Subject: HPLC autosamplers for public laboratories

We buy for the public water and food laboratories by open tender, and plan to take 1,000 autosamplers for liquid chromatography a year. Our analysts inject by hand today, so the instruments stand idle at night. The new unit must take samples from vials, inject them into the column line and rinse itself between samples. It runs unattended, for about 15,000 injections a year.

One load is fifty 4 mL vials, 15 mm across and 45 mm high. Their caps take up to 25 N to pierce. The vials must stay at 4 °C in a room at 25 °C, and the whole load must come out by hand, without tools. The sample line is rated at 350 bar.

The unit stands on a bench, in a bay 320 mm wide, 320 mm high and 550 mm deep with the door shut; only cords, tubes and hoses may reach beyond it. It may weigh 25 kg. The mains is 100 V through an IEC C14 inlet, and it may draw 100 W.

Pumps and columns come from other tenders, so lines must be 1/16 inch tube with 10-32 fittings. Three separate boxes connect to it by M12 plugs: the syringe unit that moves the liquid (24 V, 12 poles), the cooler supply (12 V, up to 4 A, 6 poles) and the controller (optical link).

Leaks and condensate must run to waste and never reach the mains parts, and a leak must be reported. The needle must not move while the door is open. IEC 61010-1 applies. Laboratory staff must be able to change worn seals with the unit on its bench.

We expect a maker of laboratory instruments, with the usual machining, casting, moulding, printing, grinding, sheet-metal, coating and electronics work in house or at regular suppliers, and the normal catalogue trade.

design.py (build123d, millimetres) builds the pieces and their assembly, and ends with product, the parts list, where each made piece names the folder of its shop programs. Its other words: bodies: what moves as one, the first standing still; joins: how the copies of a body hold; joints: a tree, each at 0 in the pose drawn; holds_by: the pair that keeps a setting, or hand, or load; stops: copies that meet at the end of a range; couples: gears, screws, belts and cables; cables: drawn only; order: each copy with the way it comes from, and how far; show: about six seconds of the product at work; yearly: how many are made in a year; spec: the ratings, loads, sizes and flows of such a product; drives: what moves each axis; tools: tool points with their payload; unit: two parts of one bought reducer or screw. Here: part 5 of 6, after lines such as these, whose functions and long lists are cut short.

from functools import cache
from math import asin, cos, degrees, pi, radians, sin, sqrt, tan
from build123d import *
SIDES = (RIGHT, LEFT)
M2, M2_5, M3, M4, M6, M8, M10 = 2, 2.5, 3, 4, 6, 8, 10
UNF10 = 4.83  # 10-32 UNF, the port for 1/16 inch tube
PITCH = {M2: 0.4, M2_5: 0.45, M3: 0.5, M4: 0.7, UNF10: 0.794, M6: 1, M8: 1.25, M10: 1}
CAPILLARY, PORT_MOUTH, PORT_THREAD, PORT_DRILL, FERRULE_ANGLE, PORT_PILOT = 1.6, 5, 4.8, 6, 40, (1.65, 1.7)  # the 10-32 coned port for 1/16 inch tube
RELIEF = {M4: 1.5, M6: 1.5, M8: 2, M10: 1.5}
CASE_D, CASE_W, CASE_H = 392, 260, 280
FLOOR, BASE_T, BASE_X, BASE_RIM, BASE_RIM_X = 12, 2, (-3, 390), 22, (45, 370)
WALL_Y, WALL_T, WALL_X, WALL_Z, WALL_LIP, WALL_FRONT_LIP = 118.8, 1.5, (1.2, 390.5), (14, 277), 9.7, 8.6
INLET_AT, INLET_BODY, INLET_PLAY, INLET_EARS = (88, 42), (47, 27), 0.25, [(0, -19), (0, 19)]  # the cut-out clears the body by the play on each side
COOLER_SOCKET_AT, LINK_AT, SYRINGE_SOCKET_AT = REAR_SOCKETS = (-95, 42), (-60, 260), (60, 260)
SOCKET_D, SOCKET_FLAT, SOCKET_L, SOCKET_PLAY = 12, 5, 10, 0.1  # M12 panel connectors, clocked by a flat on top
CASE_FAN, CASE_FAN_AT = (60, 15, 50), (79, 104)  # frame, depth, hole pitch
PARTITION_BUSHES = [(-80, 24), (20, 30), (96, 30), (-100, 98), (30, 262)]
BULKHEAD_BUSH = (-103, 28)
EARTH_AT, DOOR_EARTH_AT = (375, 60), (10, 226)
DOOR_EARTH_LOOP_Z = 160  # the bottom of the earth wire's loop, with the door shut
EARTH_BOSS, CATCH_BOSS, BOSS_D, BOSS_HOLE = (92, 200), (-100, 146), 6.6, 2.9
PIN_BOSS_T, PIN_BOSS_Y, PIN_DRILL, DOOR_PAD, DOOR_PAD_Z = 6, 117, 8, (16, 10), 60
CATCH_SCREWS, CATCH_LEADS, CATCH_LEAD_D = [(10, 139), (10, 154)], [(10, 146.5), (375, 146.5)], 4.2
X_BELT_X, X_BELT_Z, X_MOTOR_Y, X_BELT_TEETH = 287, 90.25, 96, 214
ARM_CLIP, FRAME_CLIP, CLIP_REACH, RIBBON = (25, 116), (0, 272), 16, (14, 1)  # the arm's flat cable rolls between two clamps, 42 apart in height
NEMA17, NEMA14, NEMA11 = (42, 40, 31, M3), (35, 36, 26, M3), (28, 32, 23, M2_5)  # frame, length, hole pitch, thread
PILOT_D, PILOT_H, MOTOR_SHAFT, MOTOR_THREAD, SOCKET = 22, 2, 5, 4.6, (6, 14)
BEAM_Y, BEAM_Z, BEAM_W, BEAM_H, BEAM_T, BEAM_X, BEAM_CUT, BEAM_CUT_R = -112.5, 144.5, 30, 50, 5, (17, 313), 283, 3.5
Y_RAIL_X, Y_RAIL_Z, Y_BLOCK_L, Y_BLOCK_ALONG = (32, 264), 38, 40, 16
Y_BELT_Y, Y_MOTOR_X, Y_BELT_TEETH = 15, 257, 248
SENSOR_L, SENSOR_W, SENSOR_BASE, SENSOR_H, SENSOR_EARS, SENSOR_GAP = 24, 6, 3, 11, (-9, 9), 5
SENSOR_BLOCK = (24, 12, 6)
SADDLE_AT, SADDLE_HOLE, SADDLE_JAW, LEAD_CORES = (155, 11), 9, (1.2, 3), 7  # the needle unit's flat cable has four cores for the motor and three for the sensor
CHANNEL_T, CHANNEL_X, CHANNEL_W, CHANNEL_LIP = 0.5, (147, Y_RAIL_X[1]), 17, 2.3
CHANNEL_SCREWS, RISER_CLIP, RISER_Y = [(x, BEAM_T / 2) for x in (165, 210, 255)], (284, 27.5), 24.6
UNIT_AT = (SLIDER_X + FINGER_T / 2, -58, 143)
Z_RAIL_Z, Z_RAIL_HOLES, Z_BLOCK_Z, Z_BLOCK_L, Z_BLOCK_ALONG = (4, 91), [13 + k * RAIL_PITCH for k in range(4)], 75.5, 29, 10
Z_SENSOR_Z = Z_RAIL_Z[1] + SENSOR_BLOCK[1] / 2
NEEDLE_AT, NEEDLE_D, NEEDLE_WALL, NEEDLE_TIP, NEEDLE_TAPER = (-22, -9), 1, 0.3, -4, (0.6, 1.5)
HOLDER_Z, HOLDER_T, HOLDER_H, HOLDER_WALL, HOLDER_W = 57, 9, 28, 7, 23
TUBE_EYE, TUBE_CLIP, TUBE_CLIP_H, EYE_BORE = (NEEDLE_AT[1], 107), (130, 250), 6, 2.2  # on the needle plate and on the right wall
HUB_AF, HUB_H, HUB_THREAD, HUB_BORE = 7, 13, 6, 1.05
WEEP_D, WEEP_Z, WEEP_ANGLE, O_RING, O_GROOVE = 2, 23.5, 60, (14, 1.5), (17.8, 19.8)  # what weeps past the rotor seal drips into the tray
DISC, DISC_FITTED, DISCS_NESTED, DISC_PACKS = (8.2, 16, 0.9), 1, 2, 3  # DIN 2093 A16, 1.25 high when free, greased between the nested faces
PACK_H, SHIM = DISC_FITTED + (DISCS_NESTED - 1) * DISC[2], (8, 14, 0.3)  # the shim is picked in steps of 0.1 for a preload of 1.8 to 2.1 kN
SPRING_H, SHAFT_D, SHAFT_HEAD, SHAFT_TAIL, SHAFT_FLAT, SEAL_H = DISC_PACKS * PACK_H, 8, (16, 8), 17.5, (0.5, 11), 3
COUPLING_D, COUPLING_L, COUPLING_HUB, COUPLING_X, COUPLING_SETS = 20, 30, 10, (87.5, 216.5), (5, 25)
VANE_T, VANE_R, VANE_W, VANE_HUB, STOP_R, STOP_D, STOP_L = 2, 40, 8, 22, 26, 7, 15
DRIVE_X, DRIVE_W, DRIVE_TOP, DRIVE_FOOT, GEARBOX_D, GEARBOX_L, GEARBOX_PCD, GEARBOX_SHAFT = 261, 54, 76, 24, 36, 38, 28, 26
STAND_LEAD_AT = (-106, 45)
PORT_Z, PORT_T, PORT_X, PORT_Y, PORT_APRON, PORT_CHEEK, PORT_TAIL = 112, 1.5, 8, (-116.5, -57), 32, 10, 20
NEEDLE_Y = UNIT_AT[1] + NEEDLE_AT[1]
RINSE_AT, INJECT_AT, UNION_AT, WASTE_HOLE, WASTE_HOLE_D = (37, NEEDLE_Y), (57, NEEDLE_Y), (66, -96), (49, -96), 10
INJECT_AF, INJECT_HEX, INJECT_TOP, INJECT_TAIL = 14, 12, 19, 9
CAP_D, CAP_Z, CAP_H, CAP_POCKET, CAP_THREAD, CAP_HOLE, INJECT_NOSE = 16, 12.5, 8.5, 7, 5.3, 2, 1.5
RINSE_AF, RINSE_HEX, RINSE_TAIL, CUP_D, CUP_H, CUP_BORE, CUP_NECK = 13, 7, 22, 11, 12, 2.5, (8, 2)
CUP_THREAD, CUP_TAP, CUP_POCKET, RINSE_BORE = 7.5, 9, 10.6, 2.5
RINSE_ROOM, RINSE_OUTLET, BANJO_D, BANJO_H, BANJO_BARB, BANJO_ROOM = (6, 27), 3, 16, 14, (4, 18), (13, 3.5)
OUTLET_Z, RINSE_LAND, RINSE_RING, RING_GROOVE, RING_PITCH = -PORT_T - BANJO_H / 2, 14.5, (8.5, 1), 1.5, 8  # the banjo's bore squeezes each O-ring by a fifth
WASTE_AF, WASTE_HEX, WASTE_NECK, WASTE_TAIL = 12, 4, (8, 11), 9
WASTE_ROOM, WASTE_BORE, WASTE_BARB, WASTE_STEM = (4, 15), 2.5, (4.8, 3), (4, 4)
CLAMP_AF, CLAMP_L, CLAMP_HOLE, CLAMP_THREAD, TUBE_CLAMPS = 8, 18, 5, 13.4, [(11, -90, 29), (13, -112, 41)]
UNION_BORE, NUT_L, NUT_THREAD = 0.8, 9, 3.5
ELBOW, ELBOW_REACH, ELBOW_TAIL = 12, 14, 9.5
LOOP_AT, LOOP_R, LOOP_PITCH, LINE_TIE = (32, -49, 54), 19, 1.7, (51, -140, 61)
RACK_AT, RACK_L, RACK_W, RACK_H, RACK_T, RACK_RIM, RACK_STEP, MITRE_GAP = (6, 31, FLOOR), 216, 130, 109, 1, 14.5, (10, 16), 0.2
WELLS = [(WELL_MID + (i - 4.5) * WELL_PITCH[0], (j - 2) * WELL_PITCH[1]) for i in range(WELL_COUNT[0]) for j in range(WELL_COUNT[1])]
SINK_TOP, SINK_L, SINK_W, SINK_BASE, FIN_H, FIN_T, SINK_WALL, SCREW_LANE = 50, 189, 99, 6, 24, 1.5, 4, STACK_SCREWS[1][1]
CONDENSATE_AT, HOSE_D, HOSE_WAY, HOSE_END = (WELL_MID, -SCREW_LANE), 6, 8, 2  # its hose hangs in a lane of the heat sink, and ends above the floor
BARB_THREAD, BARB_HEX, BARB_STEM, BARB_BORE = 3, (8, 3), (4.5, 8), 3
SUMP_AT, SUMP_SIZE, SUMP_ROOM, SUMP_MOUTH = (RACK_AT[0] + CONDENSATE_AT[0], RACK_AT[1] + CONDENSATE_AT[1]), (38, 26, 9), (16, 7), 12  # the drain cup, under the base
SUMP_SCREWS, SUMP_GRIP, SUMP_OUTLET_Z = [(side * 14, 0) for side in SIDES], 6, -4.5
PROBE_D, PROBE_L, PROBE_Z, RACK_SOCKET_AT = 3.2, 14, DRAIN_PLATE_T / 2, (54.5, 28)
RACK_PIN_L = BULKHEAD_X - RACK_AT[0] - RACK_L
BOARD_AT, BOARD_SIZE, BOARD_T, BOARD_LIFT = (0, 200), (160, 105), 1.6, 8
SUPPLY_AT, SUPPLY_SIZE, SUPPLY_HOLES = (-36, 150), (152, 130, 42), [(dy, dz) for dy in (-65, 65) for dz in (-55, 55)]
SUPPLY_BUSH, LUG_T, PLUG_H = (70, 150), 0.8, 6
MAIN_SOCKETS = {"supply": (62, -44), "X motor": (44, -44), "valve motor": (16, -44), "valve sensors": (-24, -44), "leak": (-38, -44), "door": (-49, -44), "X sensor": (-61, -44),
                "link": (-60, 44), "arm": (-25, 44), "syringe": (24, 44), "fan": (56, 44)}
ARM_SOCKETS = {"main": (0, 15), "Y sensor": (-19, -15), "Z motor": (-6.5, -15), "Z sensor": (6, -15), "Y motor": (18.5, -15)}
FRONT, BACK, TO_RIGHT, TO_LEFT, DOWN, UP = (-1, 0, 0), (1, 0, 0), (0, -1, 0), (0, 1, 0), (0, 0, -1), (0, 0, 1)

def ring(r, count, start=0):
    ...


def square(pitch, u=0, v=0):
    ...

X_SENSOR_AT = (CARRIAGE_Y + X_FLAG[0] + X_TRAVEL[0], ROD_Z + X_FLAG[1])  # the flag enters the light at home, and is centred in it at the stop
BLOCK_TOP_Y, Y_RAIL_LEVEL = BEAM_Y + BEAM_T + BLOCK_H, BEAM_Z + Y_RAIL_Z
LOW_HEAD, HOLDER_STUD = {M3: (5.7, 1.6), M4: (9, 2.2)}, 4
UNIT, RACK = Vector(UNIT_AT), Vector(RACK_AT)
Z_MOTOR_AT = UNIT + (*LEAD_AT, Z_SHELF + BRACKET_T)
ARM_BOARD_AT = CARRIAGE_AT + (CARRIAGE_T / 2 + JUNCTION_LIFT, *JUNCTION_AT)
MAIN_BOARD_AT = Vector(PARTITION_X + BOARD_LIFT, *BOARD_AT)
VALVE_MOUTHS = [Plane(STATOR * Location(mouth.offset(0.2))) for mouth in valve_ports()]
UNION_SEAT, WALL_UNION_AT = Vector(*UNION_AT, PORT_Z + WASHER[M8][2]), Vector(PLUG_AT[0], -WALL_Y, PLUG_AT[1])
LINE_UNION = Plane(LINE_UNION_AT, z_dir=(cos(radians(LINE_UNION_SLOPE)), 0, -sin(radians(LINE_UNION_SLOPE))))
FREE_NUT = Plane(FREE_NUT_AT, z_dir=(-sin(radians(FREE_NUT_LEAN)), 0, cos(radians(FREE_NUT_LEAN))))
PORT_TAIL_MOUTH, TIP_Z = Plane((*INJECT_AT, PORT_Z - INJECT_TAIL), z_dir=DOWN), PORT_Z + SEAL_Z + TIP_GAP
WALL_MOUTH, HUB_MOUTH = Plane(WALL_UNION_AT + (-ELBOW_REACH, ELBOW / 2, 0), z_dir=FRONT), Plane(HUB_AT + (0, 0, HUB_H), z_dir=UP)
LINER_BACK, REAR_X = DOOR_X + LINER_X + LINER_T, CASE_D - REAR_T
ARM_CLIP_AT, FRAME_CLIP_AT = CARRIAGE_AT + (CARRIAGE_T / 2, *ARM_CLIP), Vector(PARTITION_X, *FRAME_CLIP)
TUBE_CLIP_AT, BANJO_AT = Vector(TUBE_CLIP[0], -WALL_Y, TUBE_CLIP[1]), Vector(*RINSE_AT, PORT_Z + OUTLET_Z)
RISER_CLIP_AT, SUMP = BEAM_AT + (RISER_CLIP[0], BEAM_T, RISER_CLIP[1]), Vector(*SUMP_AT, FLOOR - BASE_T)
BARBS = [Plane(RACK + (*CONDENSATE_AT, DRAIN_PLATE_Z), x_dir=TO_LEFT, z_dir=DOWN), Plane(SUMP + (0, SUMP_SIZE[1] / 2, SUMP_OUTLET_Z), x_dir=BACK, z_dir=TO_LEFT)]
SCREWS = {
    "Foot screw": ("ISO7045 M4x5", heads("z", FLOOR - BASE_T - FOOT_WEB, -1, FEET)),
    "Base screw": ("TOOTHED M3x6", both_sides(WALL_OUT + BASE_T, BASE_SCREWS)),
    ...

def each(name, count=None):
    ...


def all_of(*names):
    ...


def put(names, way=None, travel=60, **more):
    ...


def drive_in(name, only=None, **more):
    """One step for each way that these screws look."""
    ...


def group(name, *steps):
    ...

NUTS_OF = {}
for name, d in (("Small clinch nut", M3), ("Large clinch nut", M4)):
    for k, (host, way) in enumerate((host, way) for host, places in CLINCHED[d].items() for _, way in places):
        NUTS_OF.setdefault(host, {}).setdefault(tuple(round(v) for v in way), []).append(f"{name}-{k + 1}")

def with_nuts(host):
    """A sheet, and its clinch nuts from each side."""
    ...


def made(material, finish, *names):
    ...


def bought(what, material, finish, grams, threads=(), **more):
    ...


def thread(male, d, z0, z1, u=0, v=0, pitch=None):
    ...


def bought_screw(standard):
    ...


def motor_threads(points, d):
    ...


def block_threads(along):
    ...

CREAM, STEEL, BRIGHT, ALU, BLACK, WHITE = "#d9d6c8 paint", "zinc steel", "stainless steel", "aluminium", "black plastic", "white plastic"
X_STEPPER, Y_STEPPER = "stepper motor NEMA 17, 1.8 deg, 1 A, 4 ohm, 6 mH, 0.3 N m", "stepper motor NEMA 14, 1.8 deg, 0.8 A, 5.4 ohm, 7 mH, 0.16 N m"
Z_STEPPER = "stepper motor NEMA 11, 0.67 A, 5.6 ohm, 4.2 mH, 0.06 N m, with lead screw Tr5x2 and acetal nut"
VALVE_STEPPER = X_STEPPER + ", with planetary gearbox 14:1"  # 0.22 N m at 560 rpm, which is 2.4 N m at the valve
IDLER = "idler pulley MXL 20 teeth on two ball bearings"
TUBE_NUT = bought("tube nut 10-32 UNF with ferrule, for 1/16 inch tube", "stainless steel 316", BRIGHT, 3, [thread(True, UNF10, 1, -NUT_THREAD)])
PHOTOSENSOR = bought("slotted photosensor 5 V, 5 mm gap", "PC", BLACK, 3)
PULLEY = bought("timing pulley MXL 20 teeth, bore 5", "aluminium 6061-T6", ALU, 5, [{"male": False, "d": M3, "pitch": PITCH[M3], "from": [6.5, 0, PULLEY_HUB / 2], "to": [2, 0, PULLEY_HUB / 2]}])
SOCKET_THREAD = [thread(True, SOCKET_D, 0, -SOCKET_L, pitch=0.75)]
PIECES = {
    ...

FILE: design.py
    **made("PET", "#232322 plastic", "Well mask"),
    **made("PBT-GF30", "#d9d6c8 plastic", "Door"),  # a V0 grade
    **made("glass", "clear", "Window"),  # toughened
    **made("PTFE", WHITE, "Needle seal", "Rinse cup"),
    **made("PEEK", "#c8b48c plastic", "Rotor seal"),
    **made("acetal (POM)", BLACK, "Runner", "Drain cup"),
    **made("foam", "grey foam", "Side foam", "End foam", "Floor foam"),
    **made("rubber EPDM", "black rubber", "Pull tab"),
    **made("FR4", "green plastic", "Main board", "Arm board"),
    **{name: bought_screw(standard) for name, (standard, _) in SCREWS.items()},
    "Mask screw": {"bought": SCREWS["Mask screw"][0], "material": "PA6", "finish": WHITE},
    **{name: {"bought": "ORING {}x{}".format(*size), "material": "rubber EPDM"} for name, size in (("Shaft ring", O_RING), ("Rinse ring", RINSE_RING))},
    **{name: {"bought": standard} for name, standard in {
        "Panel standoff": "STANDOFF M4x10", "Board standoff": "STANDOFF M3x8", "Foot standoff": "STANDOFF M4x5", "Rear standoff": "STANDOFF M3x6", "Small clinch nut": "CLINCH M3",
        "Large clinch nut": "CLINCH M4", "Idler washer": "ISO7089 M3", "Slider washer": "ISO7089 M3", "Waste washer": "ISO7089 M8", "Lock nut": "ISO10511 M3",
        "Idler nut": "ISO10511 M3", "Port nut": "ISO4035 M10x1", "Thin nut": "ISO4035 M8", "Syringe union nut": "ISO4035 M8", "X flag": "ISO2338 3x36", "Y flag": "ISO2338 3x20",
        "Z flag": "ISO2338 3x20", "Beam dowel": "ISO2338 3x10", "Y stop": "ISO2338 4x14", "Seal pin": "ISO2338 2.5x6", "Stator pin": "ISO2338 2.5x6",
        "Finger dowel": "ISO2338 3x10", "Bracket dowel": "ISO2338 3x8", "Foot dowel": "ISO2338 2.5x6", "Door pad": "FOOT {}x{}".format(*DOOR_PAD), "Valve bearing": "BEARING 688", "Valve bearing ring": "BEARING 688"}.items()},
    **{name: TUBE_NUT for name in ("Needle nut", "Syringe tube nut", "Valve nut", "Port tube nut", "Line nut")},
    **{name: PHOTOSENSOR for name in ("X sensor", "Y sensor", "Z sensor", "Valve sensor")},
    **{f"{axis} pulley": PULLEY for axis in "XY"},
    **{f"{axis} idler": bought(IDLER, "aluminium 6061-T6", ALU, 3) for axis in "XY"},
    **{f"{axis} idler race": bought(IDLER, "bearing steel 100Cr6", BRIGHT, 1) for axis in "XY"},
    "Hose barb": bought("hose barb M6 for hose of 4 bore, with sealant on its thread", "PP", WHITE, 0.4, [thread(True, M6, 0, -BARB_THREAD)]),
    "Syringe union": bought("bulkhead elbow 10-32 UNF, M8", "stainless steel 316", BRIGHT, 22, [
        thread(True, M8, 0, -ELBOW_TAIL), thread(False, UNF10, -ELBOW_TAIL, PORT_THREAD - ELBOW_TAIL),
        {"male": False, "d": UNF10, "pitch": PITCH[UNF10], "from": [ELBOW_REACH, 0, ELBOW / 2], "to": [ELBOW_REACH - PORT_THREAD, 0, ELBOW / 2]}]),
    "Banjo": bought("banjo ring 10 for O-rings, with barb 4", "stainless steel 316", BRIGHT, 13),
    "Coupling": bought("flexible jaw coupling 20 x 30, bores 8, 5 N m", "aluminium 6061-T6", ALU, 19,
                       [{"male": False, "d": M4, "pitch": PITCH[M4], "from": [COUPLING_D / 2, 0, z], "to": [SHAFT_D / 2 - 1, 0, z]} for z in COUPLING_SETS]),
    "Line union": bought("straight union 10-32 UNF", "stainless steel 316", BRIGHT, 8, [thread(False, UNF10, 0, -PORT_THREAD)]),
    "X motor": bought(X_STEPPER, "electrical steel M400-50A", "dark grey paint", 230, motor_threads(square(NEMA17[2]), M3)),
    "X rotor": bought(X_STEPPER, "steel C45", BRIGHT, 60),
    "Y motor": bought(Y_STEPPER, "electrical steel M400-50A", "dark grey paint", 145, motor_threads(square(NEMA14[2]), M3)),
    "Y rotor": bought(Y_STEPPER, "steel C45", BRIGHT, 35),
    "Z motor": bought(Z_STEPPER, "electrical steel M400-50A", "dark grey paint", 90, motor_threads(square(NEMA11[2]), M2_5)),
    "Lead screw": bought(Z_STEPPER, "stainless steel 303", BRIGHT, 30),
    "Lead nut": bought(Z_STEPPER, "acetal (POM)", BLACK, 2),
    "Valve motor": bought(VALVE_STEPPER, "electrical steel M400-50A", "dark grey paint", 440, motor_threads(ring(GEARBOX_PCD / 2, 4, 45), M3)),
    "Valve motor shaft": bought(VALVE_STEPPER, "steel C45", BRIGHT, 45),
    "X belt": bought(f"timing belt MXL, {X_BELT_TEETH} teeth, 6.35 wide", "rubber CR", "black rubber", 4),
    "Y belt": bought(f"timing belt MXL, {Y_BELT_TEETH} teeth, 6.35 wide", "rubber CR", "black rubber", 5),
    "Ball bushing": bought("linear ball bushing LM10LUU", "bearing steel 100Cr6", BRIGHT, 60),
    "Stop collar": bought("nylon stop collar 10 x 22", "PA6", "grey plastic", 3.3),
    "Rod collar": bought("plain shaft collar 10 x 16 x 4", "aluminium 6061-T6", ALU, 1.3),
    "Hinge bush": bought("plain bush 6 x 7 x 5", "acetal (POM)", WHITE, 0.1),
    "Stop post": bought("round threaded spacer M4, 7 x 15", "stainless steel 303", BRIGHT, 3, [thread(False, M4, 0, STOP_L)]),
    "Long cable holder": bought("cable holder 22 high, M3 stud", "PA6", WHITE, 1, [thread(True, M3, 0, -HOLDER_STUD)]),
    "Short cable holder": bought("cable holder 6 high, M3 stud", "PA6", WHITE, 0.5, [thread(True, M3, 0, -HOLDER_STUD)]),
    "Ribbon clamp": bought("flat cable clamp 14 wide, M3 stud", "PA6", WHITE, 1, [thread(True, M3, 0, -HOLDER_STUD)]),
    "Y rail": bought("linear guide MGN9H, rail 232", "stainless steel 420", BRIGHT, 88),
    "Y block": bought("linear guide MGN9H, rail 232", "stainless steel 420", BRIGHT, 26, block_threads(Y_BLOCK_ALONG)),
    "Z rail": bought("linear guide MGN9C, rail 87", "stainless steel 420", BRIGHT, 33),
    "Z block": bought("linear guide MGN9C, rail 87", "stainless steel 420", BRIGHT, 16, block_threads(Z_BLOCK_ALONG)),
    "Disc springs": bought(f"disc spring stack, {DISC_PACKS * DISCS_NESTED} of DIN 2093 A16: {DISC_PACKS} packs in series, each of {DISCS_NESTED} in parallel", "spring steel", "blackened steel", 6),
    "Shim": bought("shim ring DIN 988 {} x {} x {}".format(*SHIM), "spring steel", BRIGHT, 0.25),
    "Dam": bought("self-adhesive sealing strip 5 x 5", "rubber EPDM", "black rubber", 5),
    "Air seal": bought("self-adhesive foam strip 10 x 5", "foam", "grey foam", 1),
    "Rim gasket": bought("self-adhesive closed-cell foam strip 4 x 1.5", "foam", "black foam", 0.3),
    "Thrust race": bought("thrust ball bearing F8-16M", "bearing steel 100Cr6", BRIGHT, 2),
    "Thrust ring": bought("thrust ball bearing F8-16M", "bearing steel 100Cr6", BRIGHT, 2),
    "Foot": bought("rubber foot 20 x 10 with steel washer", "rubber NBR", "black rubber", 4),
    "Knob": bought("knob 15 with M3 stud", "PA6", BLACK, 3, [thread(True, M3, 0, -4)]),
    "Hole plug": bought("snap-in hole plug 22", "PA6", "#e8ecee plastic", 2, flexible=True),
    "Tube bush": bought("snap bush 19, bore 10", "PA6", "#dcdad0 plastic", 1, flexible=True),
    "Cable bush": bought("snap bush 16", "PA6", BLACK, 1, flexible=True),
    "Wall bush": bought("snap bush 8, for sheet of 1.5", "PA6", BLACK, 0.3, flexible=True),
    "Stand bush": bought("snap bush 8, for sheet of 2", "PA6", BLACK, 0.3, flexible=True),
    "Earth washer": bought("toothed lock washer M4", "spring steel", STEEL, 0.2),
    "Cable tie": bought("cable tie 2.5", "PA6", WHITE, 0.15, flexible=True),
    "Line tie": bought("cable tie 2.5, black", "PA6", BLACK, 0.15, flexible=True),
    "Column fitting": bought("swaged nut and ferrule for the column, 1/16 inch", "stainless steel 316", BRIGHT, 3),
    "Wire saddle": bought("snap-in wire saddle 9, with jaws for flat cable", "PA6", "#d8d29a plastic", 1, flexible=True),
    "Board spacer": bought("nylon spacer 3.2 x 6 x 5", "PA6", WHITE, 0.2),
    "Magnet catch": bought("magnet catch 15 N with reed switch", "ABS", "#4a2c24 plastic", 12),
    "Leak sensor": bought("leak sensor, self-heated thermistor 5 V", "PP", BLACK, 3),
    "Thermistor": bought("thermistor probe 10k, 3 x 14", "stainless steel 304", BRIGHT, 1),
    "Peltier element": bought("sealed Peltier element 40 x 40, lapped, run at 6 V 1.2 A", "ceramic", WHITE, 22),
    "Cut-out": bought("bimetal thermal cut-out 70 C, 5 A, with M4 stud", "brass C360", "nickel", 4, [thread(True, M4, 0, -SINK_WALL)]),
    "Fan": bought("fan 40 x 10, 12 V 1 W", "PBT-GF30", BLACK, 15),
    "Case fan": bought("fan 60 x 15, 24 V 1.5 W", "PBT-GF30", BLACK, 40),
    "Transformer": bought("mains transformer 100 V to 24 V, 100 VA, with thermal fuse and shrouded terminals", "electrical steel M400-50A", "dark grey paint", 2300),
    "DC supply": bought("regulated DC supply unit, 24 V AC to 24 V 3 A", "aluminium 5052-H32", "#77776f paint", 520,
                        [{"male": False, "d": M3, "pitch": PITCH[M3], "from": [0, y, z], "to": [6, y, z]} for y, z in SUPPLY_HOLES]),
    "Mains inlet": bought("mains inlet IEC 60320 C14 with switch and fuse T2A, 100 V", "PA6-GF30 V0", BLACK, 35),
    "Mains plug": bought("connector IEC 60320 C13 of the mains cord", "PVC", "grey plastic", 30),
    "Earth lug": bought("ring terminal M4", "copper", "tin", 0.7),
    "Door earth lug": bought("ring terminal M3", "copper", "tin", 0.5),
    "Liner lug": bought("ring terminal M3.5", "copper", "tin", 0.6),
    "Rack plug": bought("blind-mate panel plug M12, 6 poles, 12 V 4 A", "brass C360", "nickel", 10, SOCKET_THREAD),
    "Cooler socket": bought("panel socket M12, 6 poles, 12 V 4 A", "brass C360", "nickel", 8, SOCKET_THREAD),
    "Rack socket": bought("panel socket M12, 6 poles, 12 V 4 A", "brass C360", "nickel", 8, SOCKET_THREAD),
    "Link socket": bought("optical link transceiver M12, 5 V", "brass C360", "nickel", 8, SOCKET_THREAD),
    "Syringe socket": bought("panel socket M12, 12 poles, 24 V 1.5 A", "brass C360", "nickel", 8, SOCKET_THREAD),
    "Socket nut": bought("panel nut M12x0.75", "brass C360", "nickel", 1, [thread(False, SOCKET_D, 0, 2, pitch=0.75)]),
}
for name, threads in {
    "Needle hub": [thread(True, M4, -RELIEF[M4], -HUB_THREAD)],
    "Needle holder": [thread(False, M4, HOLDER_T, 0, *NEEDLE_AT)],
    "Injection port": [thread(True, M10, INJECT_HEX + RELIEF[M10], INJECT_TOP - INJECT_NOSE)],
    "Port cap": [thread(False, M10, 0, CAP_THREAD)],
    "Rinse port": [thread(True, M6, RINSE_HEX + RELIEF[M6], RINSE_HEX + CUP_THREAD)],
    "Rinse cup": [thread(False, M6, 0, CUP_THREAD)],
}.items():
    PIECES[name]["threads"] = threads

ORDER = [
    *with_nuts("Base"), put(each("Foot standoff", 4), UP), put(each("Foot", 4), DOWN), *drive_in("Foot screw"),
    group("sump", put("Drain cup"), put("Hose barb-2", TO_LEFT)), put("@sump", DOWN), *drive_in("Drain cup screw"),
    put(each("Valve sensor", 2), UP), *drive_in("Valve sensor screw"),
    group("vane", put("Vane hub"), put("Vane", FRONT), *drive_in("Vane screw")),
    group("valve drive", *with_nuts("Drive bracket"), put(each("Stop post", 2), FRONT), *drive_in("Stop post screw"), put(["Valve motor", "Valve motor shaft"], BACK), *drive_in("Gearbox screw"),
          put("@vane", FRONT), *drive_in("Vane hub screw"), put("Coupling-2", FRONT), *drive_in("Coupling screw", [3])),
    put("@valve drive", UP), *drive_in("Drive bracket screw"),
    put("Transformer", UP, 80), *drive_in("Transformer screw"), put("Transformer hood", UP, 80), *drive_in("Hood screw"),
    group("X drive", *with_nuts("X motor bracket"), put(["X motor", "X rotor"], DOWN), *drive_in("X motor screw"), put("X pulley", UP), *drive_in("X pulley screw")),
    group("X return", *with_nuts("Idler bracket"), put("Idler spacer-1", UP), put(["X idler", "X idler race"], UP), *drive_in("X idler screw"), put("Idler washer", DOWN), put("Idler nut", DOWN)),
    group("right side", *with_nuts("Right wall"), put(each("Panel standoff", 4), TO_LEFT), put(each("Rear standoff", 2), BACK), put("Wall bush", TO_LEFT), put("Magnet catch", FRONT), *drive_in("Catch screw"),
          put("@X return", TO_LEFT), *drive_in("X bracket screw", [0, 1])),
    group("left side", *with_nuts("Left wall"), put(each("Panel standoff", 6)[4:], TO_RIGHT), put(each("Rear standoff", 4)[2:], BACK), put("@X drive", TO_RIGHT), *drive_in("X bracket screw", [2, 3])),
    put("@right side", UP, 100), put("@left side", UP, 100), *drive_in("Base screw"),

    # The holder climbs onto the lead screw with its nut, as the wheel is turned
    group("holder", put("Needle holder"), put("Z flag", UP), put("Lead nut", UP), *drive_in("Lead nut screw"), put(each("Lock nut", 2), UP)),
    group("needle", put("Needle hub"), put("Needle", DOWN)),
    group("stripper", put("Stripper foot"), put("Needle guide", DOWN)),
    group("Z bracket", *with_nuts("Z motor bracket")),
    group("needle unit", put("Needle plate"), put(each("Finger dowel", 2), FRONT), put(each("Bracket dowel", 2), BACK), put(each("Foot dowel", 2), DOWN), *drive_in("Datum screw"),
          put("@Z bracket", BACK), *drive_in("Z bracket screw"),
          put(["Z rail", "Z block"], FRONT), *drive_in("Z rail screw", [0, 1, 2]), *drive_in("Z rail screw", [3], aside={"Z block-1": [0, 0, -30]}),
          put("Sensor block-2", FRONT), put("Z sensor", FRONT), *drive_in("Z sensor screw"),
          put(["Z motor", "Lead screw"], UP, 120), *drive_in("Z motor screw"), put("Needle wheel", DOWN, 90), put("@holder", DOWN, 110), *drive_in("Holder screw"),
          put("@stripper", DOWN), *drive_in("Stripper screw"), put("@needle", UP, 120), put("Needle nut", UP), put("Long cable holder", FRONT)),
    group("Y drive", put("Y motor plate"), put(["Y motor", "Y rotor"], DOWN), *drive_in("Y motor screw"), put("Y pulley", UP), *drive_in("Y pulley screw")),
    group("slider", put("Slider"), put("Y flag", BACK)),
    group("arm", put("Beam"), put("Idler spacer-2", UP), put(["Y idler", "Y idler race"], UP), *drive_in("Y idler screw"), put("Y stop", TO_LEFT),
          put(["Y rail", "Y block"], TO_LEFT), *drive_in("Y rail screw"), put("Sensor block-1", TO_LEFT), put("Y sensor", TO_LEFT), *drive_in("Y sensor screw"),
          put("@Y drive", DOWN), *drive_in("Motor plate screw"), put("@slider", TO_LEFT), put(each("Slider washer", 4), TO_LEFT), *drive_in("Slider screw"),
          put("Y belt", in_place="wound"), put("Belt clamp-2", TO_LEFT), *drive_in("Y clamp screw"),
          put("Lead channel", UP), *drive_in("Channel screw"), put("Ribbon clamp-3", TO_LEFT),
          put("Arm side", TO_LEFT), *drive_in("Side screw"), put("Arm cover", UP, 70), *drive_in("Cover screw"), *drive_in("Tip screw"), put("Wire saddle", UP)),
    group("gantry", put("Carriage"), put(each("Ball bushing", 2), TO_RIGHT, 70), put(each("Beam dowel", 2), TO_RIGHT), put("X flag", BACK), put("Belt tongue", FRONT), *drive_in("Tongue screw"),
          put(each("Board spacer", 2), BACK), put("Arm board", BACK), *drive_in("Arm board screw"), put("Ribbon clamp-1", BACK),
          put("@arm", TO_RIGHT, 80), *drive_in("Beam screw"), put("@needle unit", path=[[5, 0, 0], [0, 60, 0]]), *drive_in("Finger screw"),
          put(each("X rod", 2), TO_LEFT, 100), put("Stop collar-1", TO_RIGHT), put(["Stop collar-2", "Rod collar"], TO_LEFT)),
    put("@gantry", UP, 220), *drive_in("Rod screw"), put("X belt", in_place="wound"), put("Belt clamp-1", FRONT), *drive_in("X clamp screw"),
    put("Syringe union", TO_LEFT, 11), put("Syringe union nut", TO_RIGHT), put("Syringe tube nut", FRONT, 15), put("Short cable holder", TO_LEFT, 10),
    group("bulkhead", *with_nuts("Bulkhead"), put(["Cable bush-1", "Rack plug", *each("Rack pin", 2)], FRONT), put("Socket nut-5", BACK), *drive_in("Rack pin screw")),
    put("@bulkhead", FRONT, 270), *drive_in("Bulkhead screw"), put("Dam", FRONT, 10), put("Air seal", FRONT), put("Drive shaft", FRONT, 240), *drive_in("Coupling screw", [2]),
    put("Rack fence", UP, 20), *drive_in("Fence screw"),

    group("rotor", put("Valve shaft"), put("Shaft ring", BACK), put(each("Seal pin", 2), FRONT), put("Rotor seal", FRONT)),
    group("valve", put("Valve body"), put(["Valve bearing", "Valve bearing ring"], BACK), put("Disc springs", FRONT), put("Shim", FRONT), put(["Thrust race", "Thrust ring"], FRONT), put("@rotor", FRONT),
          put(each("Stator pin", 2), FRONT), put("Stator", FRONT), *drive_in("Stator screw"),
          *[put(nut, mouth.z_dir, 20) for nut, mouth in zip(each("Valve nut", 6), VALVE_MOUTHS)]),
    group("tray", put("Drip tray"), put("Tray front", FRONT), put("Tray back", BACK), put("Drain tube-1", FRONT), put("Drain tube-2", TO_RIGHT)),
    group("shelf", *with_nuts("Port shelf")),

    group("rinse", put("Rinse port"), put("Rinse well", DOWN)),
    group("ports", *with_nuts("Port bracket"), put("Injection port", UP), put("Port nut-1", DOWN), put("Waste washer", UP), put("Waste union", UP), put("Thin nut", DOWN),
          put("@rinse", UP), put(each("Rinse ring", 2), DOWN), put("Banjo", DOWN), put("Port nut-2", DOWN),
          put("Needle seal", UP), put("Seal spacer", UP), put("Port cap", UP), put("Rinse cup", UP), put("Port tube nut", DOWN),
          put("@shelf", DOWN), *drive_in("Shelf top screw")),
    # Valve, ports and tray are screwed to their stand on the bench, and go in and out as one; the rotor seal is changed from the front, under the stator
    group("valve unit", *with_nuts("Valve stand"), put("Stand bush", FRONT), put("@tray", FRONT), put("Leak sensor", UP), *drive_in("Leak sensor screw"), *drive_in("Tray screw"),
          put("@valve", FRONT, 100), *drive_in("Valve body screw"), put("Coupling-1", BACK), *drive_in("Coupling screw", [0]), put("@ports", FRONT, 100), *drive_in("Port screw")),
    put("@valve unit", FRONT, 130), *drive_in("Stand screw"), *drive_in("Shelf screw"), *drive_in("Coupling screw", [1]), put(each("Cable tie", 3), in_place="tied"),
    *[group(name, put(clamp), put(screw, BACK, 15)) for name, clamp, screw in zip(("pump clamp", "column clamp"), each("Tube clamp", 2), each("Tube clamp screw"))],
    put(["@pump clamp", "@column clamp"], FRONT),

    group("partition", *with_nuts("Partition"), put(each("Board standoff", 6), FRONT), put(each("Cable bush", 6)[1:], FRONT), put(["X sensor", "Ribbon clamp-2"], FRONT), *drive_in("X sensor screw"),
          put("Main board", BACK), *drive_in("Board screw")),
    put("@partition", BACK, 70), *drive_in("Partition screw"), put("Earth washer", BACK), put("Earth lug", BACK), *drive_in("Earth screw"),
    group("rear", *with_nuts("Rear panel"), put("Cable bush-7", FRONT), put(["Mains inlet", "Cooler socket", "Link socket", "Syringe socket"], BACK), put(each("Socket nut", 3), FRONT), *drive_in("Inlet screw"),
          put("DC supply", BACK), *drive_in("Supply screw"), put("Case fan", BACK), *drive_in("Case fan screw"), put("Rear box", BACK, 70), *drive_in("Box screw")),
    put("@rear", BACK), *drive_in("Rear screw"),

    group("strip", *with_nuts("Guide strip")),
    group("guide", put("Rack guide"), put("@strip", DOWN), *drive_in("Strip screw")),
    put("@guide", TO_RIGHT, 30), *drive_in("Guide screw"), put("Knob-1", TO_LEFT, 8), put("Knob-2", TO_RIGHT, 8), put("Door earth lug", TO_RIGHT, 20), *drive_in("Door earth screw"),
    group("lower pivot", put("Hinge-1"), put("Hinge pin-1", UP)),
    put("@lower pivot", TO_LEFT), *drive_in("Lower hinge screw"),
    group("rack back", put("Rack back"), put(each("Fan", 2), FRONT), *drive_in("Fan screw"), put("Rack socket", BACK), put("Socket nut-4", FRONT)),
    group("rack front", *with_nuts("Rack front"), put("Pull tab", FRONT), *drive_in("Tab screw")),
    group("deck", *with_nuts("Rack deck")),
    group("block", put("Drain plate"), put("Hose barb-1", DOWN), put("Thermistor", BACK), put("Well block", UP)),
    group("rack", put("Heat sink"), put("Cut-out", TO_LEFT), put("@deck", UP), *drive_in("Deck screw"), put(each("Peltier element", 2), UP), put("Floor foam", UP),
          put(each("Cold plate", 2), UP), put("@block", UP), *drive_in("Stack screw"), put("Air duct", DOWN), put(each("Runner", 2), DOWN), *drive_in("Duct screw"),
          put(each("Side foam", 2), UP), put(each("End foam", 2), UP), put("Well mask", UP), *drive_in("Mask screw"), put("Rim gasket", UP),
          put("@rack back", BACK, 230), put("@rack front", FRONT, 230), *drive_in("Rack screw")),
    put("@rack", FRONT, 250),
    group("door", put("Door"), put("Hinge bush-1", DOWN), put("Hinge bush-2", UP), put("Window", BACK), put("Door liner", BACK), put("Liner lug", BACK), *drive_in("Liner screw"), put("Door pad", BACK)),
    put("@door", path=[[0, 0, 10], [-50, 0, 0]]),
    group("upper pivot", put("Hinge-2"), put("Hinge pin-2", DOWN)),
    put("@upper pivot", UP, 70), *drive_in("Upper hinge screw"),
    group("top", *with_nuts("Top cover")), put("@top", UP), *drive_in("Top screw"),
    group("right cover", put("Right panel"), put(["Hole plug", "Tube bush", "Rating plate"], TO_RIGHT)),
    put("@right cover", TO_RIGHT), put("Left panel", TO_LEFT), *drive_in("Panel screw"),
    put(["Line nut", "Column fitting"], TO_RIGHT), put("Line union", -LINE_UNION.z_dir, 15), put("Line tie", in_place="tied"), put("Mains plug", BACK),
]

def routed(body, d, *points):
    """A run of straights through these corners, each rounded to three and a half diameters."""
    points = [Vector(point) for point in points]
    ways = [(b - a).normalized() for a, b in zip(points, points[1:])]
    stations = [(points[0], ways[0])]
    for corner, before, after in zip(points[1:], ways, ways[1:]):
        setback = 3.5 * d * tan(radians(before.get_angle(after)) / 2)
        stations += [(corner - before * setback, before), (corner + after * setback, after)]
    stations.append((points[-1], ways[-1]))
    return [[body, point, way] for k, (point, way) in enumerate(stations) if not k or (point - stations[k - 1][0]).dot(way) > 0.5]


def curved(*points):
    """A capillary formed by hand through these points; a point may come with its direction."""
    places = [Vector(point[0] if len(point) == 2 else point) for point in points]
    ways = [Vector(point[1]) if len(point) == 2 else (places[k + 1] - places[k]).normalized() + (places[k] - places[k - 1]).normalized() for k, point in enumerate(points)]
    return [["frame", place, way.normalized()] for place, way in zip(places, ways)]


def leaving(mouth):
    return mouth.origin + mouth.z_dir * NUT_L, mouth.z_dir


def entering(mouth):
    return mouth.origin + mouth.z_dir * NUT_L, -mouth.z_dir


def barb_root(place):
    return place.origin + place.z_dir * BARB_HEX[1]


def cable(d, finish, *runs):
    return {"d": d, "finish": finish, "through": [station for run in runs for station in run]}


def wire(d, finish, *points, body="frame"):
    return cable(d, finish, routed(body, d, *points))


def twin(d, finish, *points, body="frame"):
    """Two leads side by side: out and back, or a twisted pair for each winding of a motor."""
    return [wire(d, finish, *[Vector(point) + Vector(1, 1, 1) * side * 0.36 * d for point in points], body=body) for side in SIDES]


def to_main(socket, x=378, du=0):
    """The last corners of a lead: behind its socket on the main board, then into it."""
    y, z = BOARD_AT[0] + MAIN_SOCKETS[socket][0] + du, BOARD_AT[1] + MAIN_SOCKETS[socket][1]
    return (x, y, z), (MAIN_BOARD_AT.X + BOARD_T + PLUG_H, y, z)


def to_arm_board(socket, x=337, du=0):
    _, y, z = ARM_BOARD_AT + (0, *ARM_SOCKETS[socket]) + (0, du, 0)
    return (x, y, z), (ARM_BOARD_AT.X + BOARD_T + PLUG_H, y, z)


def needle_lead(socket, cores, end):
    """Cores of the flat cable, counted from its right edge. It runs from the arm board up through a clamp, folds over into the lead channel, and is gripped by the saddle.
    From there a free loop goes to the needle unit: 170 long, where the far end of Y asks 125."""
    d, x, riser, leads = RIBBON[1], SADDLE_AT[0], RISER_CLIP[0], []
    bed = BEAM_Z + BEAM_H + CHANNEL_T + 0.6 * d
    for core in cores:
        dy, fan = (core - (LEAD_CORES - 1) / 2) * d, (core - sum(cores) / len(cores)) * d
        y, lane, (corner, plug) = BEAM_Y + SADDLE_AT[1] + dy, BEAM_Y + RISER_Y + dy, to_arm_board(socket, du=fan)
        run = routed("arm", d, plug, corner, (corner[0], lane, 157), (riser, lane, 157), (riser, lane, bed), (CHANNEL_X[1] + 4, y, bed), (x, y, bed), (x, y, 212))
        loop = [["arm", (128, y, 228), UP], ["arm", (148, y, 240), BACK], ["slider", end - (18, 14 - fan, 2), BACK], ["slider", end - (fan, 0, 0), TO_LEFT]]
        leads.append(cable(d, GREY if core else GREEN, run, loop))
    return leads


GREY, RED, BLUE, BROWN, GREEN, DARK, PTFE = "grey plastic", "red plastic", "blue plastic", "brown plastic", "#1f9d6b plastic", "black plastic", "#e6e8e4 plastic"
LOOP_COIL = [((LOOP_AT[0] + LOOP_R * sin(a), LOOP_AT[1] - LOOP_PITCH * a / (2 * pi), LOOP_AT[2] - LOOP_R * cos(a)), (cos(a), 0, sin(a))) for a in map(radians, range(0, 631, 45))]
COLUMN_COIL = [((27 - 8 * cos(a), -100 - 8 * sin(a), 33 + 1.9 * a / (2 * pi)), (sin(a), -cos(a), 0)) for a in map(radians, range(0, 1081, 90))]
CLAMP_EYES = [(Vector(point) + (CLAMP_HOLE, 0, 0), TO_RIGHT) for point in TUBE_CLAMPS]
SOCKET_PINS = RACK + (RACK_L - SOCKET_L, *RACK_SOCKET_AT)
ARM_GRIP, FRAME_GRIP = ARM_CLIP_AT + (CLIP_REACH, 0, 0), FRAME_CLIP_AT - (CLIP_REACH, 0, 0)
RIBBON_R = (FRAME_GRIP.Z - ARM_GRIP.Z) / 2
RIBBON_TURN = Vector(ARM_GRIP.X, ARM_GRIP.Y - 6, ARM_GRIP.Z + RIBBON_R)  # it rolls half as far as the arm, and so ends under the fixed clamp
EYE_AT = UNIT + (NEEDLE_AT[0], *TUBE_EYE)
COLUMN_LEAD = [(34, -138, 40), LINE_TIE, (62, -141, 88), (52, -140, 112), (27, -135, 123), (3, -136, 115), (-10, -141, 93), entering(FREE_NUT)]

# Rails: mains 100 V AC 1 A, from the fused and switched inlet to the transformer under its hood; its earth goes to a screw of its own in the base, whose toothed washer lies under the lug, on a bare pad.
#        The transformer's frame and its hood are each bonded to the base by four screws with toothed washers.
#        24 V AC 4 A, from the transformer to the DC supply in the rear box.
#        24 V DC 3 A, from the DC supply to the main board and its 3.15 A fuse: five chopper drivers, the case fan and the solvent valve take 2.4 A if all work at once.
#        5 V 0.2 A from the board's regulator, for logic and sensors.
#        12 V 1.4 A, from the cooler's own control unit through the cooler socket and the rack plug to the rack: both Peltier elements and the cut-out in series, the fans, and the thermistor.
# X motor and valve motor (1 A each): drivers A1 and A4, each by its own two twisted pairs.
# Y motor (0.8 A) and Z motor (0.67 A): drivers A2 and A3, by the arm's flat cable of 14 cores to the arm board, and from there by a lead and a flat cable of 7 cores.
# The syringe unit is a box of its own, which stands at the right. Its motor (1 A, driver A5), solvent valve (Q1) and home sensor plug into the syringe socket;
# the hole plug is pulled, and its tube is screwed into the syringe union behind it.
# Case fan: on the 24 V rail, by its own lead. It draws the room's air through the base, the rack, the bulkhead, the transformer hood and the partition, and blows it out through the rear box.
# X, valve and leak sensors: inputs of the main board, by their own leads. Y and Z sensors: through the arm board.
# Door switch in the magnet catch: its lead runs behind the right panel, and it takes the enable off the X, Y and Z drivers at once,
# and off the valve's driver by a timer 0.5 s later, when a turn under way has ended. No jumper bridges it.
# There is no stop button and no brake.
CABLES = [
    cable(7, "#a9abad plastic", curved(((CASE_D + 46, INLET_AT[0] + 10, INLET_AT[1]), BACK), (490, 130, 25), (535, 205, 7), (582, 228, 3.6), (607, 190, 3.6), (608, 123, 3.6), ((591, 0, 3.6), (-0.2, -1, 0)))),
    *[wire(2, colour, (368, y, z), (357, y, z), (357, 24, z - 15), (333, 24, z - 15)) for colour, y, z in ((BROWN, 76, 47), (BLUE, 72, 43))],
    wire(2, GREEN, (368, 84, 36), (354, 84, 36), (354, EARTH_AT[1], 14.6), (EARTH_AT[0] - 12, EARTH_AT[1], 14.6)),
    *[wire(2, "orange plastic", (333, 17, z), (x, 17, z), (x, 73, z + 116), (405, 73, z + 116), (405, 40, z + 116)) for x, z in ((372, 32), (375, 28.5))],
    *[wire(2, colour, (402, 40, z), (402, 68, z), (380, 68, z), *to_main("supply", 372, du)) for colour, z, du in ((RED, 154, -2), (DARK, 151, 2))],
    *twin(2, GREY, (X_BELT_X + 27, X_MOTOR_Y, 40), (322, X_MOTOR_Y, 40), (336, X_MOTOR_Y, 30), (362, X_MOTOR_Y, 30), (362, X_MOTOR_Y, 80), (382, 44, 115), *to_main("X motor", 382)),
    *twin(2, GREY, (337, -106, 53), (337, -114, 53), (330, -114, 24), (330, -83, 24), (372, -83, 24), (372, 16, 100), *to_main("valve motor", 372)),
    wire(1.6, GREY, (248, -101, 14), (248, -110, 14), (300, -110, 14), (330, -79, 20), (368, -79, 20), (368, -26, 100), *to_main("valve sensors", 368, -2)),
    wire(1.6, GREY, (248, -57, 14), (248, -50, 14), (300, -50, 14), (330, -76, 23), (368, -76, 23), (368, -22, 100), *to_main("valve sensors", 368, 2)),
    wire(1.6, DARK, (72.5, STAND_LEAD_AT[0], 21), (72.5, *STAND_LEAD_AT), (120, *STAND_LEAD_AT), (200, *BULKHEAD_BUSH), (242, *BULKHEAD_BUSH), (258, -111, 24), (295, -111, 24), (322, -78, 27.5), (365, -78, 27.5),
         (368, -38, 100), *to_main("leak", 368)),
    *twin(1.1, DARK, *[(x, y, z) for (x, z), y in zip([CATCH_LEADS[0]] * 2 + [CATCH_LEADS[1]] * 3, (-WALL_Y, -126, -126, -80))], *to_main("door", 375)),
    wire(1.6, GREY, (343.5, X_SENSOR_AT[0], 117), (343.5, X_SENSOR_AT[0], 114), (338, -100, 106), (338, -100, 98), (368, -100, 98), *to_main("X sensor", 368)),
    wire(3, GREY, (CASE_D - SOCKET_L, *LINK_AT), (377, *LINK_AT), *to_main("link", 366)),
    wire(3, GREY, (CASE_D - SOCKET_L, *SYRINGE_SOCKET_AT), (372, *SYRINGE_SOCKET_AT), *to_main("syringe", 372)),
    *twin(1.1, RED, (398, 66, CASE_FAN_AT[1] + CASE_FAN[0] / 2), (398, 66, 147), (385, 66, 147), *to_main("fan", 385)),
    cable(RIBBON[1], GREY, routed("frame", RIBBON[1], *to_main("arm", 366)[::-1], (366, *PARTITION_BUSHES[4]), (FRAME_GRIP.X, *PARTITION_BUSHES[4]), FRAME_GRIP + (0, 18, 0), FRAME_GRIP - (0, 5, 0)),
          [["frame", RIBBON_TURN + (0, 0, RIBBON_R), TO_RIGHT], ["frame", RIBBON_TURN - (0, RIBBON_R, 0), DOWN], ["frame", RIBBON_TURN - (0, 0, RIBBON_R), TO_LEFT]],
          routed("arm", RIBBON[1], ARM_GRIP - (0, 5, 0), ARM_GRIP + (0, 12, 0), *to_arm_board("main", 334))),
    *twin(1.8, GREY, *to_arm_board("Y motor")[::-1], (337, -67, 147), (279, -67, 147), (279, -62, 109.5), (Y_MOTOR_X, -62, 109.5), (Y_MOTOR_X, -74, 109.5), body="arm"),
    wire(1.6, GREY, *to_arm_board("Y sensor")[::-1], (337, -89, 153), (280, -89, 153), (280, -100, Y_RAIL_LEVEL), (273, -100, Y_RAIL_LEVEL), body="arm"),
    *needle_lead("Z motor", range(4), Z_MOTOR_AT + (0, -NEMA11[0] / 2 - SOCKET[0], NEMA11[1] - 4)),
    *needle_lead("Z sensor", range(4, LEAD_CORES), UNIT + (-SENSOR_BLOCK[2] - 1.5, -SENSOR_L / 2, Z_SENSOR_Z)),
    # The door's earth wire hangs in a free loop, which is still slack with the door at its stop
    cable(1.6, GREEN, [["frame", (DOOR_EARTH_AT[0], WALL_Y - 1.6, DOOR_EARTH_AT[1] - 11), DOWN], ["frame", (5, 113, 184), (-0.3, -0.3, -1)], ["frame", (0, 102, DOOR_EARTH_LOOP_Z), (-0.4, -1, 0)],
                       ["door", (LINER_BACK + 1.5, EARTH_BOSS[0], EARTH_BOSS[1] - 11.5), UP]]),
    # Rack
    wire(1.5, RED, (145.5, 44, 64.75), (117, 44, 64.75), (117, 85, 64.75), (117, 85, 53), (129.7, 85, 53)),
    wire(1.5, RED, (142.3, 85, 53), (199, 85, 53), (199, 85, 42), SOCKET_PINS + (0, -0.5, 2)),
    wire(1.5, DARK, (83.5, 18, 64.75), (145.5, 18, 64.75)),
    wire(1.5, DARK, (83.5, 44, 64.75), (112, 44, 64.75), (112, 87, 64.75), (112, 87, 45), (195, 84, 45), (203, 83, 40), SOCKET_PINS + (0, -2.5, 0)),
    wire(1.2, GREY, (206.5, 31, 75), (217.5, 31, 75), (217.5, 31, 60), (217.5, 88, 60), (205, 88, 60), (205, 88, 41), SOCKET_PINS + (0, 2.5, 1)),
    *[wire(1.2, colour, (x, 73, z), (x, y, z), (200, y, z), (200, y, 38), (SOCKET_PINS.X, y, 38)) for colour, x, y, z in ((RED, 214, 85, 24), (DARK, 216, 87, 22))],
    *[wire(1.2, colour, (214, 29, z), (214, 33, z)) for colour, z in ((RED, 24), (DARK, 22))],
    wire(4, DARK, SOCKET_PINS + (2 * SOCKET_L + RACK_PIN_L, 0, 0), (252, 85.5, 40), (262, 87, 21), (330, 93, 26), (364, 93, 26), (364, 40, 20), (356, -20, 20), (356, *COOLER_SOCKET_AT), (CASE_D - SOCKET_L, *COOLER_SOCKET_AT)),
    wire(HOSE_D, PTFE, barb_root(BARBS[0]), (*SUMP_AT, FLOOR + HOSE_END)),
    wire(HOSE_D, PTFE, barb_root(BARBS[1]), (SUMP.X, CASE_W / 2 + 5, SUMP.Z + SUMP_OUTLET_Z)),
    # The line union, the column fitting and both tube clamps hang on their stiff steel capillaries, which are drawn as cables
    # The needle tube slides in its eye, and lies in a free loop of 330 under the top cover; the far wells ask 285 of it, with the needle down
    cable(CAPILLARY, PTFE, [["needle", *leaving(HUB_MOUTH)], ["slider", EYE_AT + (0, 0, 4), UP], ["slider", EYE_AT + (-10, 10, 18), (-1, 1, 0)]],
          curved(((138, -15, 269), (-1, 0.6, 0)), (72, -8, 268), (38, -62, 264), (72, -106, 255), (TUBE_CLIP_AT + (-6, TUBE_CLIP_H, 0), BACK), entering(WALL_MOUTH))),
    # Sample loop, pump and column lines, injection line, waste and rinse drain
    cable(CAPILLARY, BRIGHT, curved(leaving(VALVE_MOUTHS[0]), (21, -62, 45), (22, -54, 36), *LOOP_COIL, ((13, -61, 42), TO_RIGHT), ((13, -90, 41), TO_RIGHT), (15, -98, 48), (21, -97, 53), entering(VALVE_MOUTHS[3]))),
    cable(CAPILLARY, BRIGHT, curved(leaving(VALVE_MOUTHS[1]), (20, -71, 35), (16, -77, 29.5), CLAMP_EYES[0], (17, -106, 30.5), (19, -120, 34), (22, -133, 34), (35, -142, 38), (51, -142.2, 61), (53, -142, 79),
                                    (44, -142, 101), entering(LINE_UNION))),
    cable(CAPILLARY, BRIGHT, curved(leaving(VALVE_MOUTHS[2]), (21, -91, 35), *COLUMN_COIL, CLAMP_EYES[1], (19, -122, 40), ((23, -133, 38), (0.7, -0.7, 0)))),
    cable(3, PTFE, curved(((23, -133, 38), (0.7, -0.7, 0)), *COLUMN_LEAD)),
    cable(CAPILLARY, BRIGHT, curved(leaving(VALVE_MOUTHS[5]), (22, -69, 71), (24, -62, 80), (38, -59.5, 82), (52, -63, 84), entering(PORT_TAIL_MOUTH))),
    cable(CAPILLARY, BRIGHT, curved(leaving(VALVE_MOUTHS[4]), (22, -91, 71), (26, -98, 81), (44, -98, 97), ((WASTE_HOLE[0], -99.5, PORT_Z), UP), ((50, -97, 127), UP), ((58, -96, 135), BACK),
                                    ((*UNION_AT, 127), DOWN), ((*UNION_AT, TIP_Z), DOWN))),
    wire(5, PTFE, UNION_SEAT - (0, 0, WASTE_TAIL + WASTE_STEM[1] + WASTE_BARB[1]), (*UNION_AT, 80.5), (55, -116, 79), (55, -132, 79)),
    wire(5, PTFE, BANJO_AT - (0, BANJO_BARB[1], 0), BANJO_AT - (0, 32, 0), (44, -113, 95), (44, -132, 94)),
    # Loose tails of the cable ties
    cable(1.2, DARK, curved((Vector(LINE_TIE) + (-3, 0, 3), (-1, 0, 0.6)), (34, -138, 67), (26, -136, 60), (25, -134, 48), ((32, -133, 31), (0.5, 0, -1)))),
    cable(1.2, WHITE, curved(((LOOP_AT[0], LOOP_AT[1] + 3.5, LOOP_AT[2] + LOOP_R), DOWN), ((LOOP_AT[0] - 2, LOOP_AT[1] + 5, LOOP_AT[2] + 4), DOWN))),
]

NEEDLE_X, INJECT_STROKE = UNIT_AT[0] + NEEDLE_AT[0], UNIT_AT[2] + NEEDLE_TIP - TIP_Z


def over(x, y):
    """The move that brings the needle over a place."""
    return {"X": y - NEEDLE_Y, "Y": NEEDLE_X - x}


SAMPLE = (RACK_AT[0] + WELLS[19][0], RACK_AT[1] + WELLS[19][1])

product = {
    "name": "HPLC autosampler with cooled rack",
    "yearly": 1000,
    "pieces": PIECES,
    "bodies": {
        "frame": ["Base-1"],
        "door": all_of("Door", "Window", "Door liner", "Liner lug", "Liner screw", "Door pad", *each("Hinge bush", 2)),
        "arm": all_of("Carriage", *each("Ball bushing", 2), "X flag", "Belt tongue", "Tongue screw", "Belt clamp-1", "X clamp screw", "Arm board", *each("Board spacer", 2), "Arm board screw",
                      "Ribbon clamp-1", "Beam", *each("Beam dowel", 2), "Beam screw", "Y rail", "Y rail screw", "Y stop", "Y motor plate", "Motor plate screw", "Y motor", "Y motor screw", "Y belt",
                      "Idler spacer-2", "Y idler race", "Y idler screw", "Sensor block-1", "Y sensor", "Y sensor screw", "Arm cover", "Cover screw", "Tip screw", "Arm side", "Side screw", "Wire saddle",
                      "Lead channel", "Channel screw", "Ribbon clamp-3"),
        "slider": all_of("Y block", "Slider", *each("Slider washer", 4), "Slider screw", "Y flag", "Belt clamp-2", "Y clamp screw", "Needle plate", "Finger screw", "Z rail", "Z rail screw", "Sensor block-2", "Z sensor",
                         "Z sensor screw", "Z motor bracket", "Z bracket screw", "Z motor", "Z motor screw", "Stripper foot", "Stripper screw", "Needle guide", "Datum screw", "Long cable holder",
                         *each("Finger dowel", 2), *each("Bracket dowel", 2), *each("Foot dowel", 2), *NUTS_OF["Z motor bracket"][BACK]),
        "needle": all_of("Z block", "Needle holder", "Holder screw", "Z flag", "Lead nut", "Lead nut screw", *each("Lock nut", 2), "Needle hub", "Needle", "Needle nut"),
        "valve rotor": all_of("Valve shaft", *each("Seal pin", 2), "Rotor seal", "Valve bearing ring", "Thrust ring", *each("Coupling", 2), "Coupling screw", "Drive shaft", "Valve motor shaft",
                              "Shaft ring", "Vane", "Vane screw", "Vane hub", "Vane hub screw"),
        "X rotor": all_of("X rotor", "X pulley", "X pulley screw"), "X idler": ["X idler-1"],
        "Y rotor": all_of("Y rotor", "Y pulley", "Y pulley screw"), "Y idler": ["Y idler-1"],
        "Z rotor": ["Lead screw-1", "Needle wheel-1"],
    },
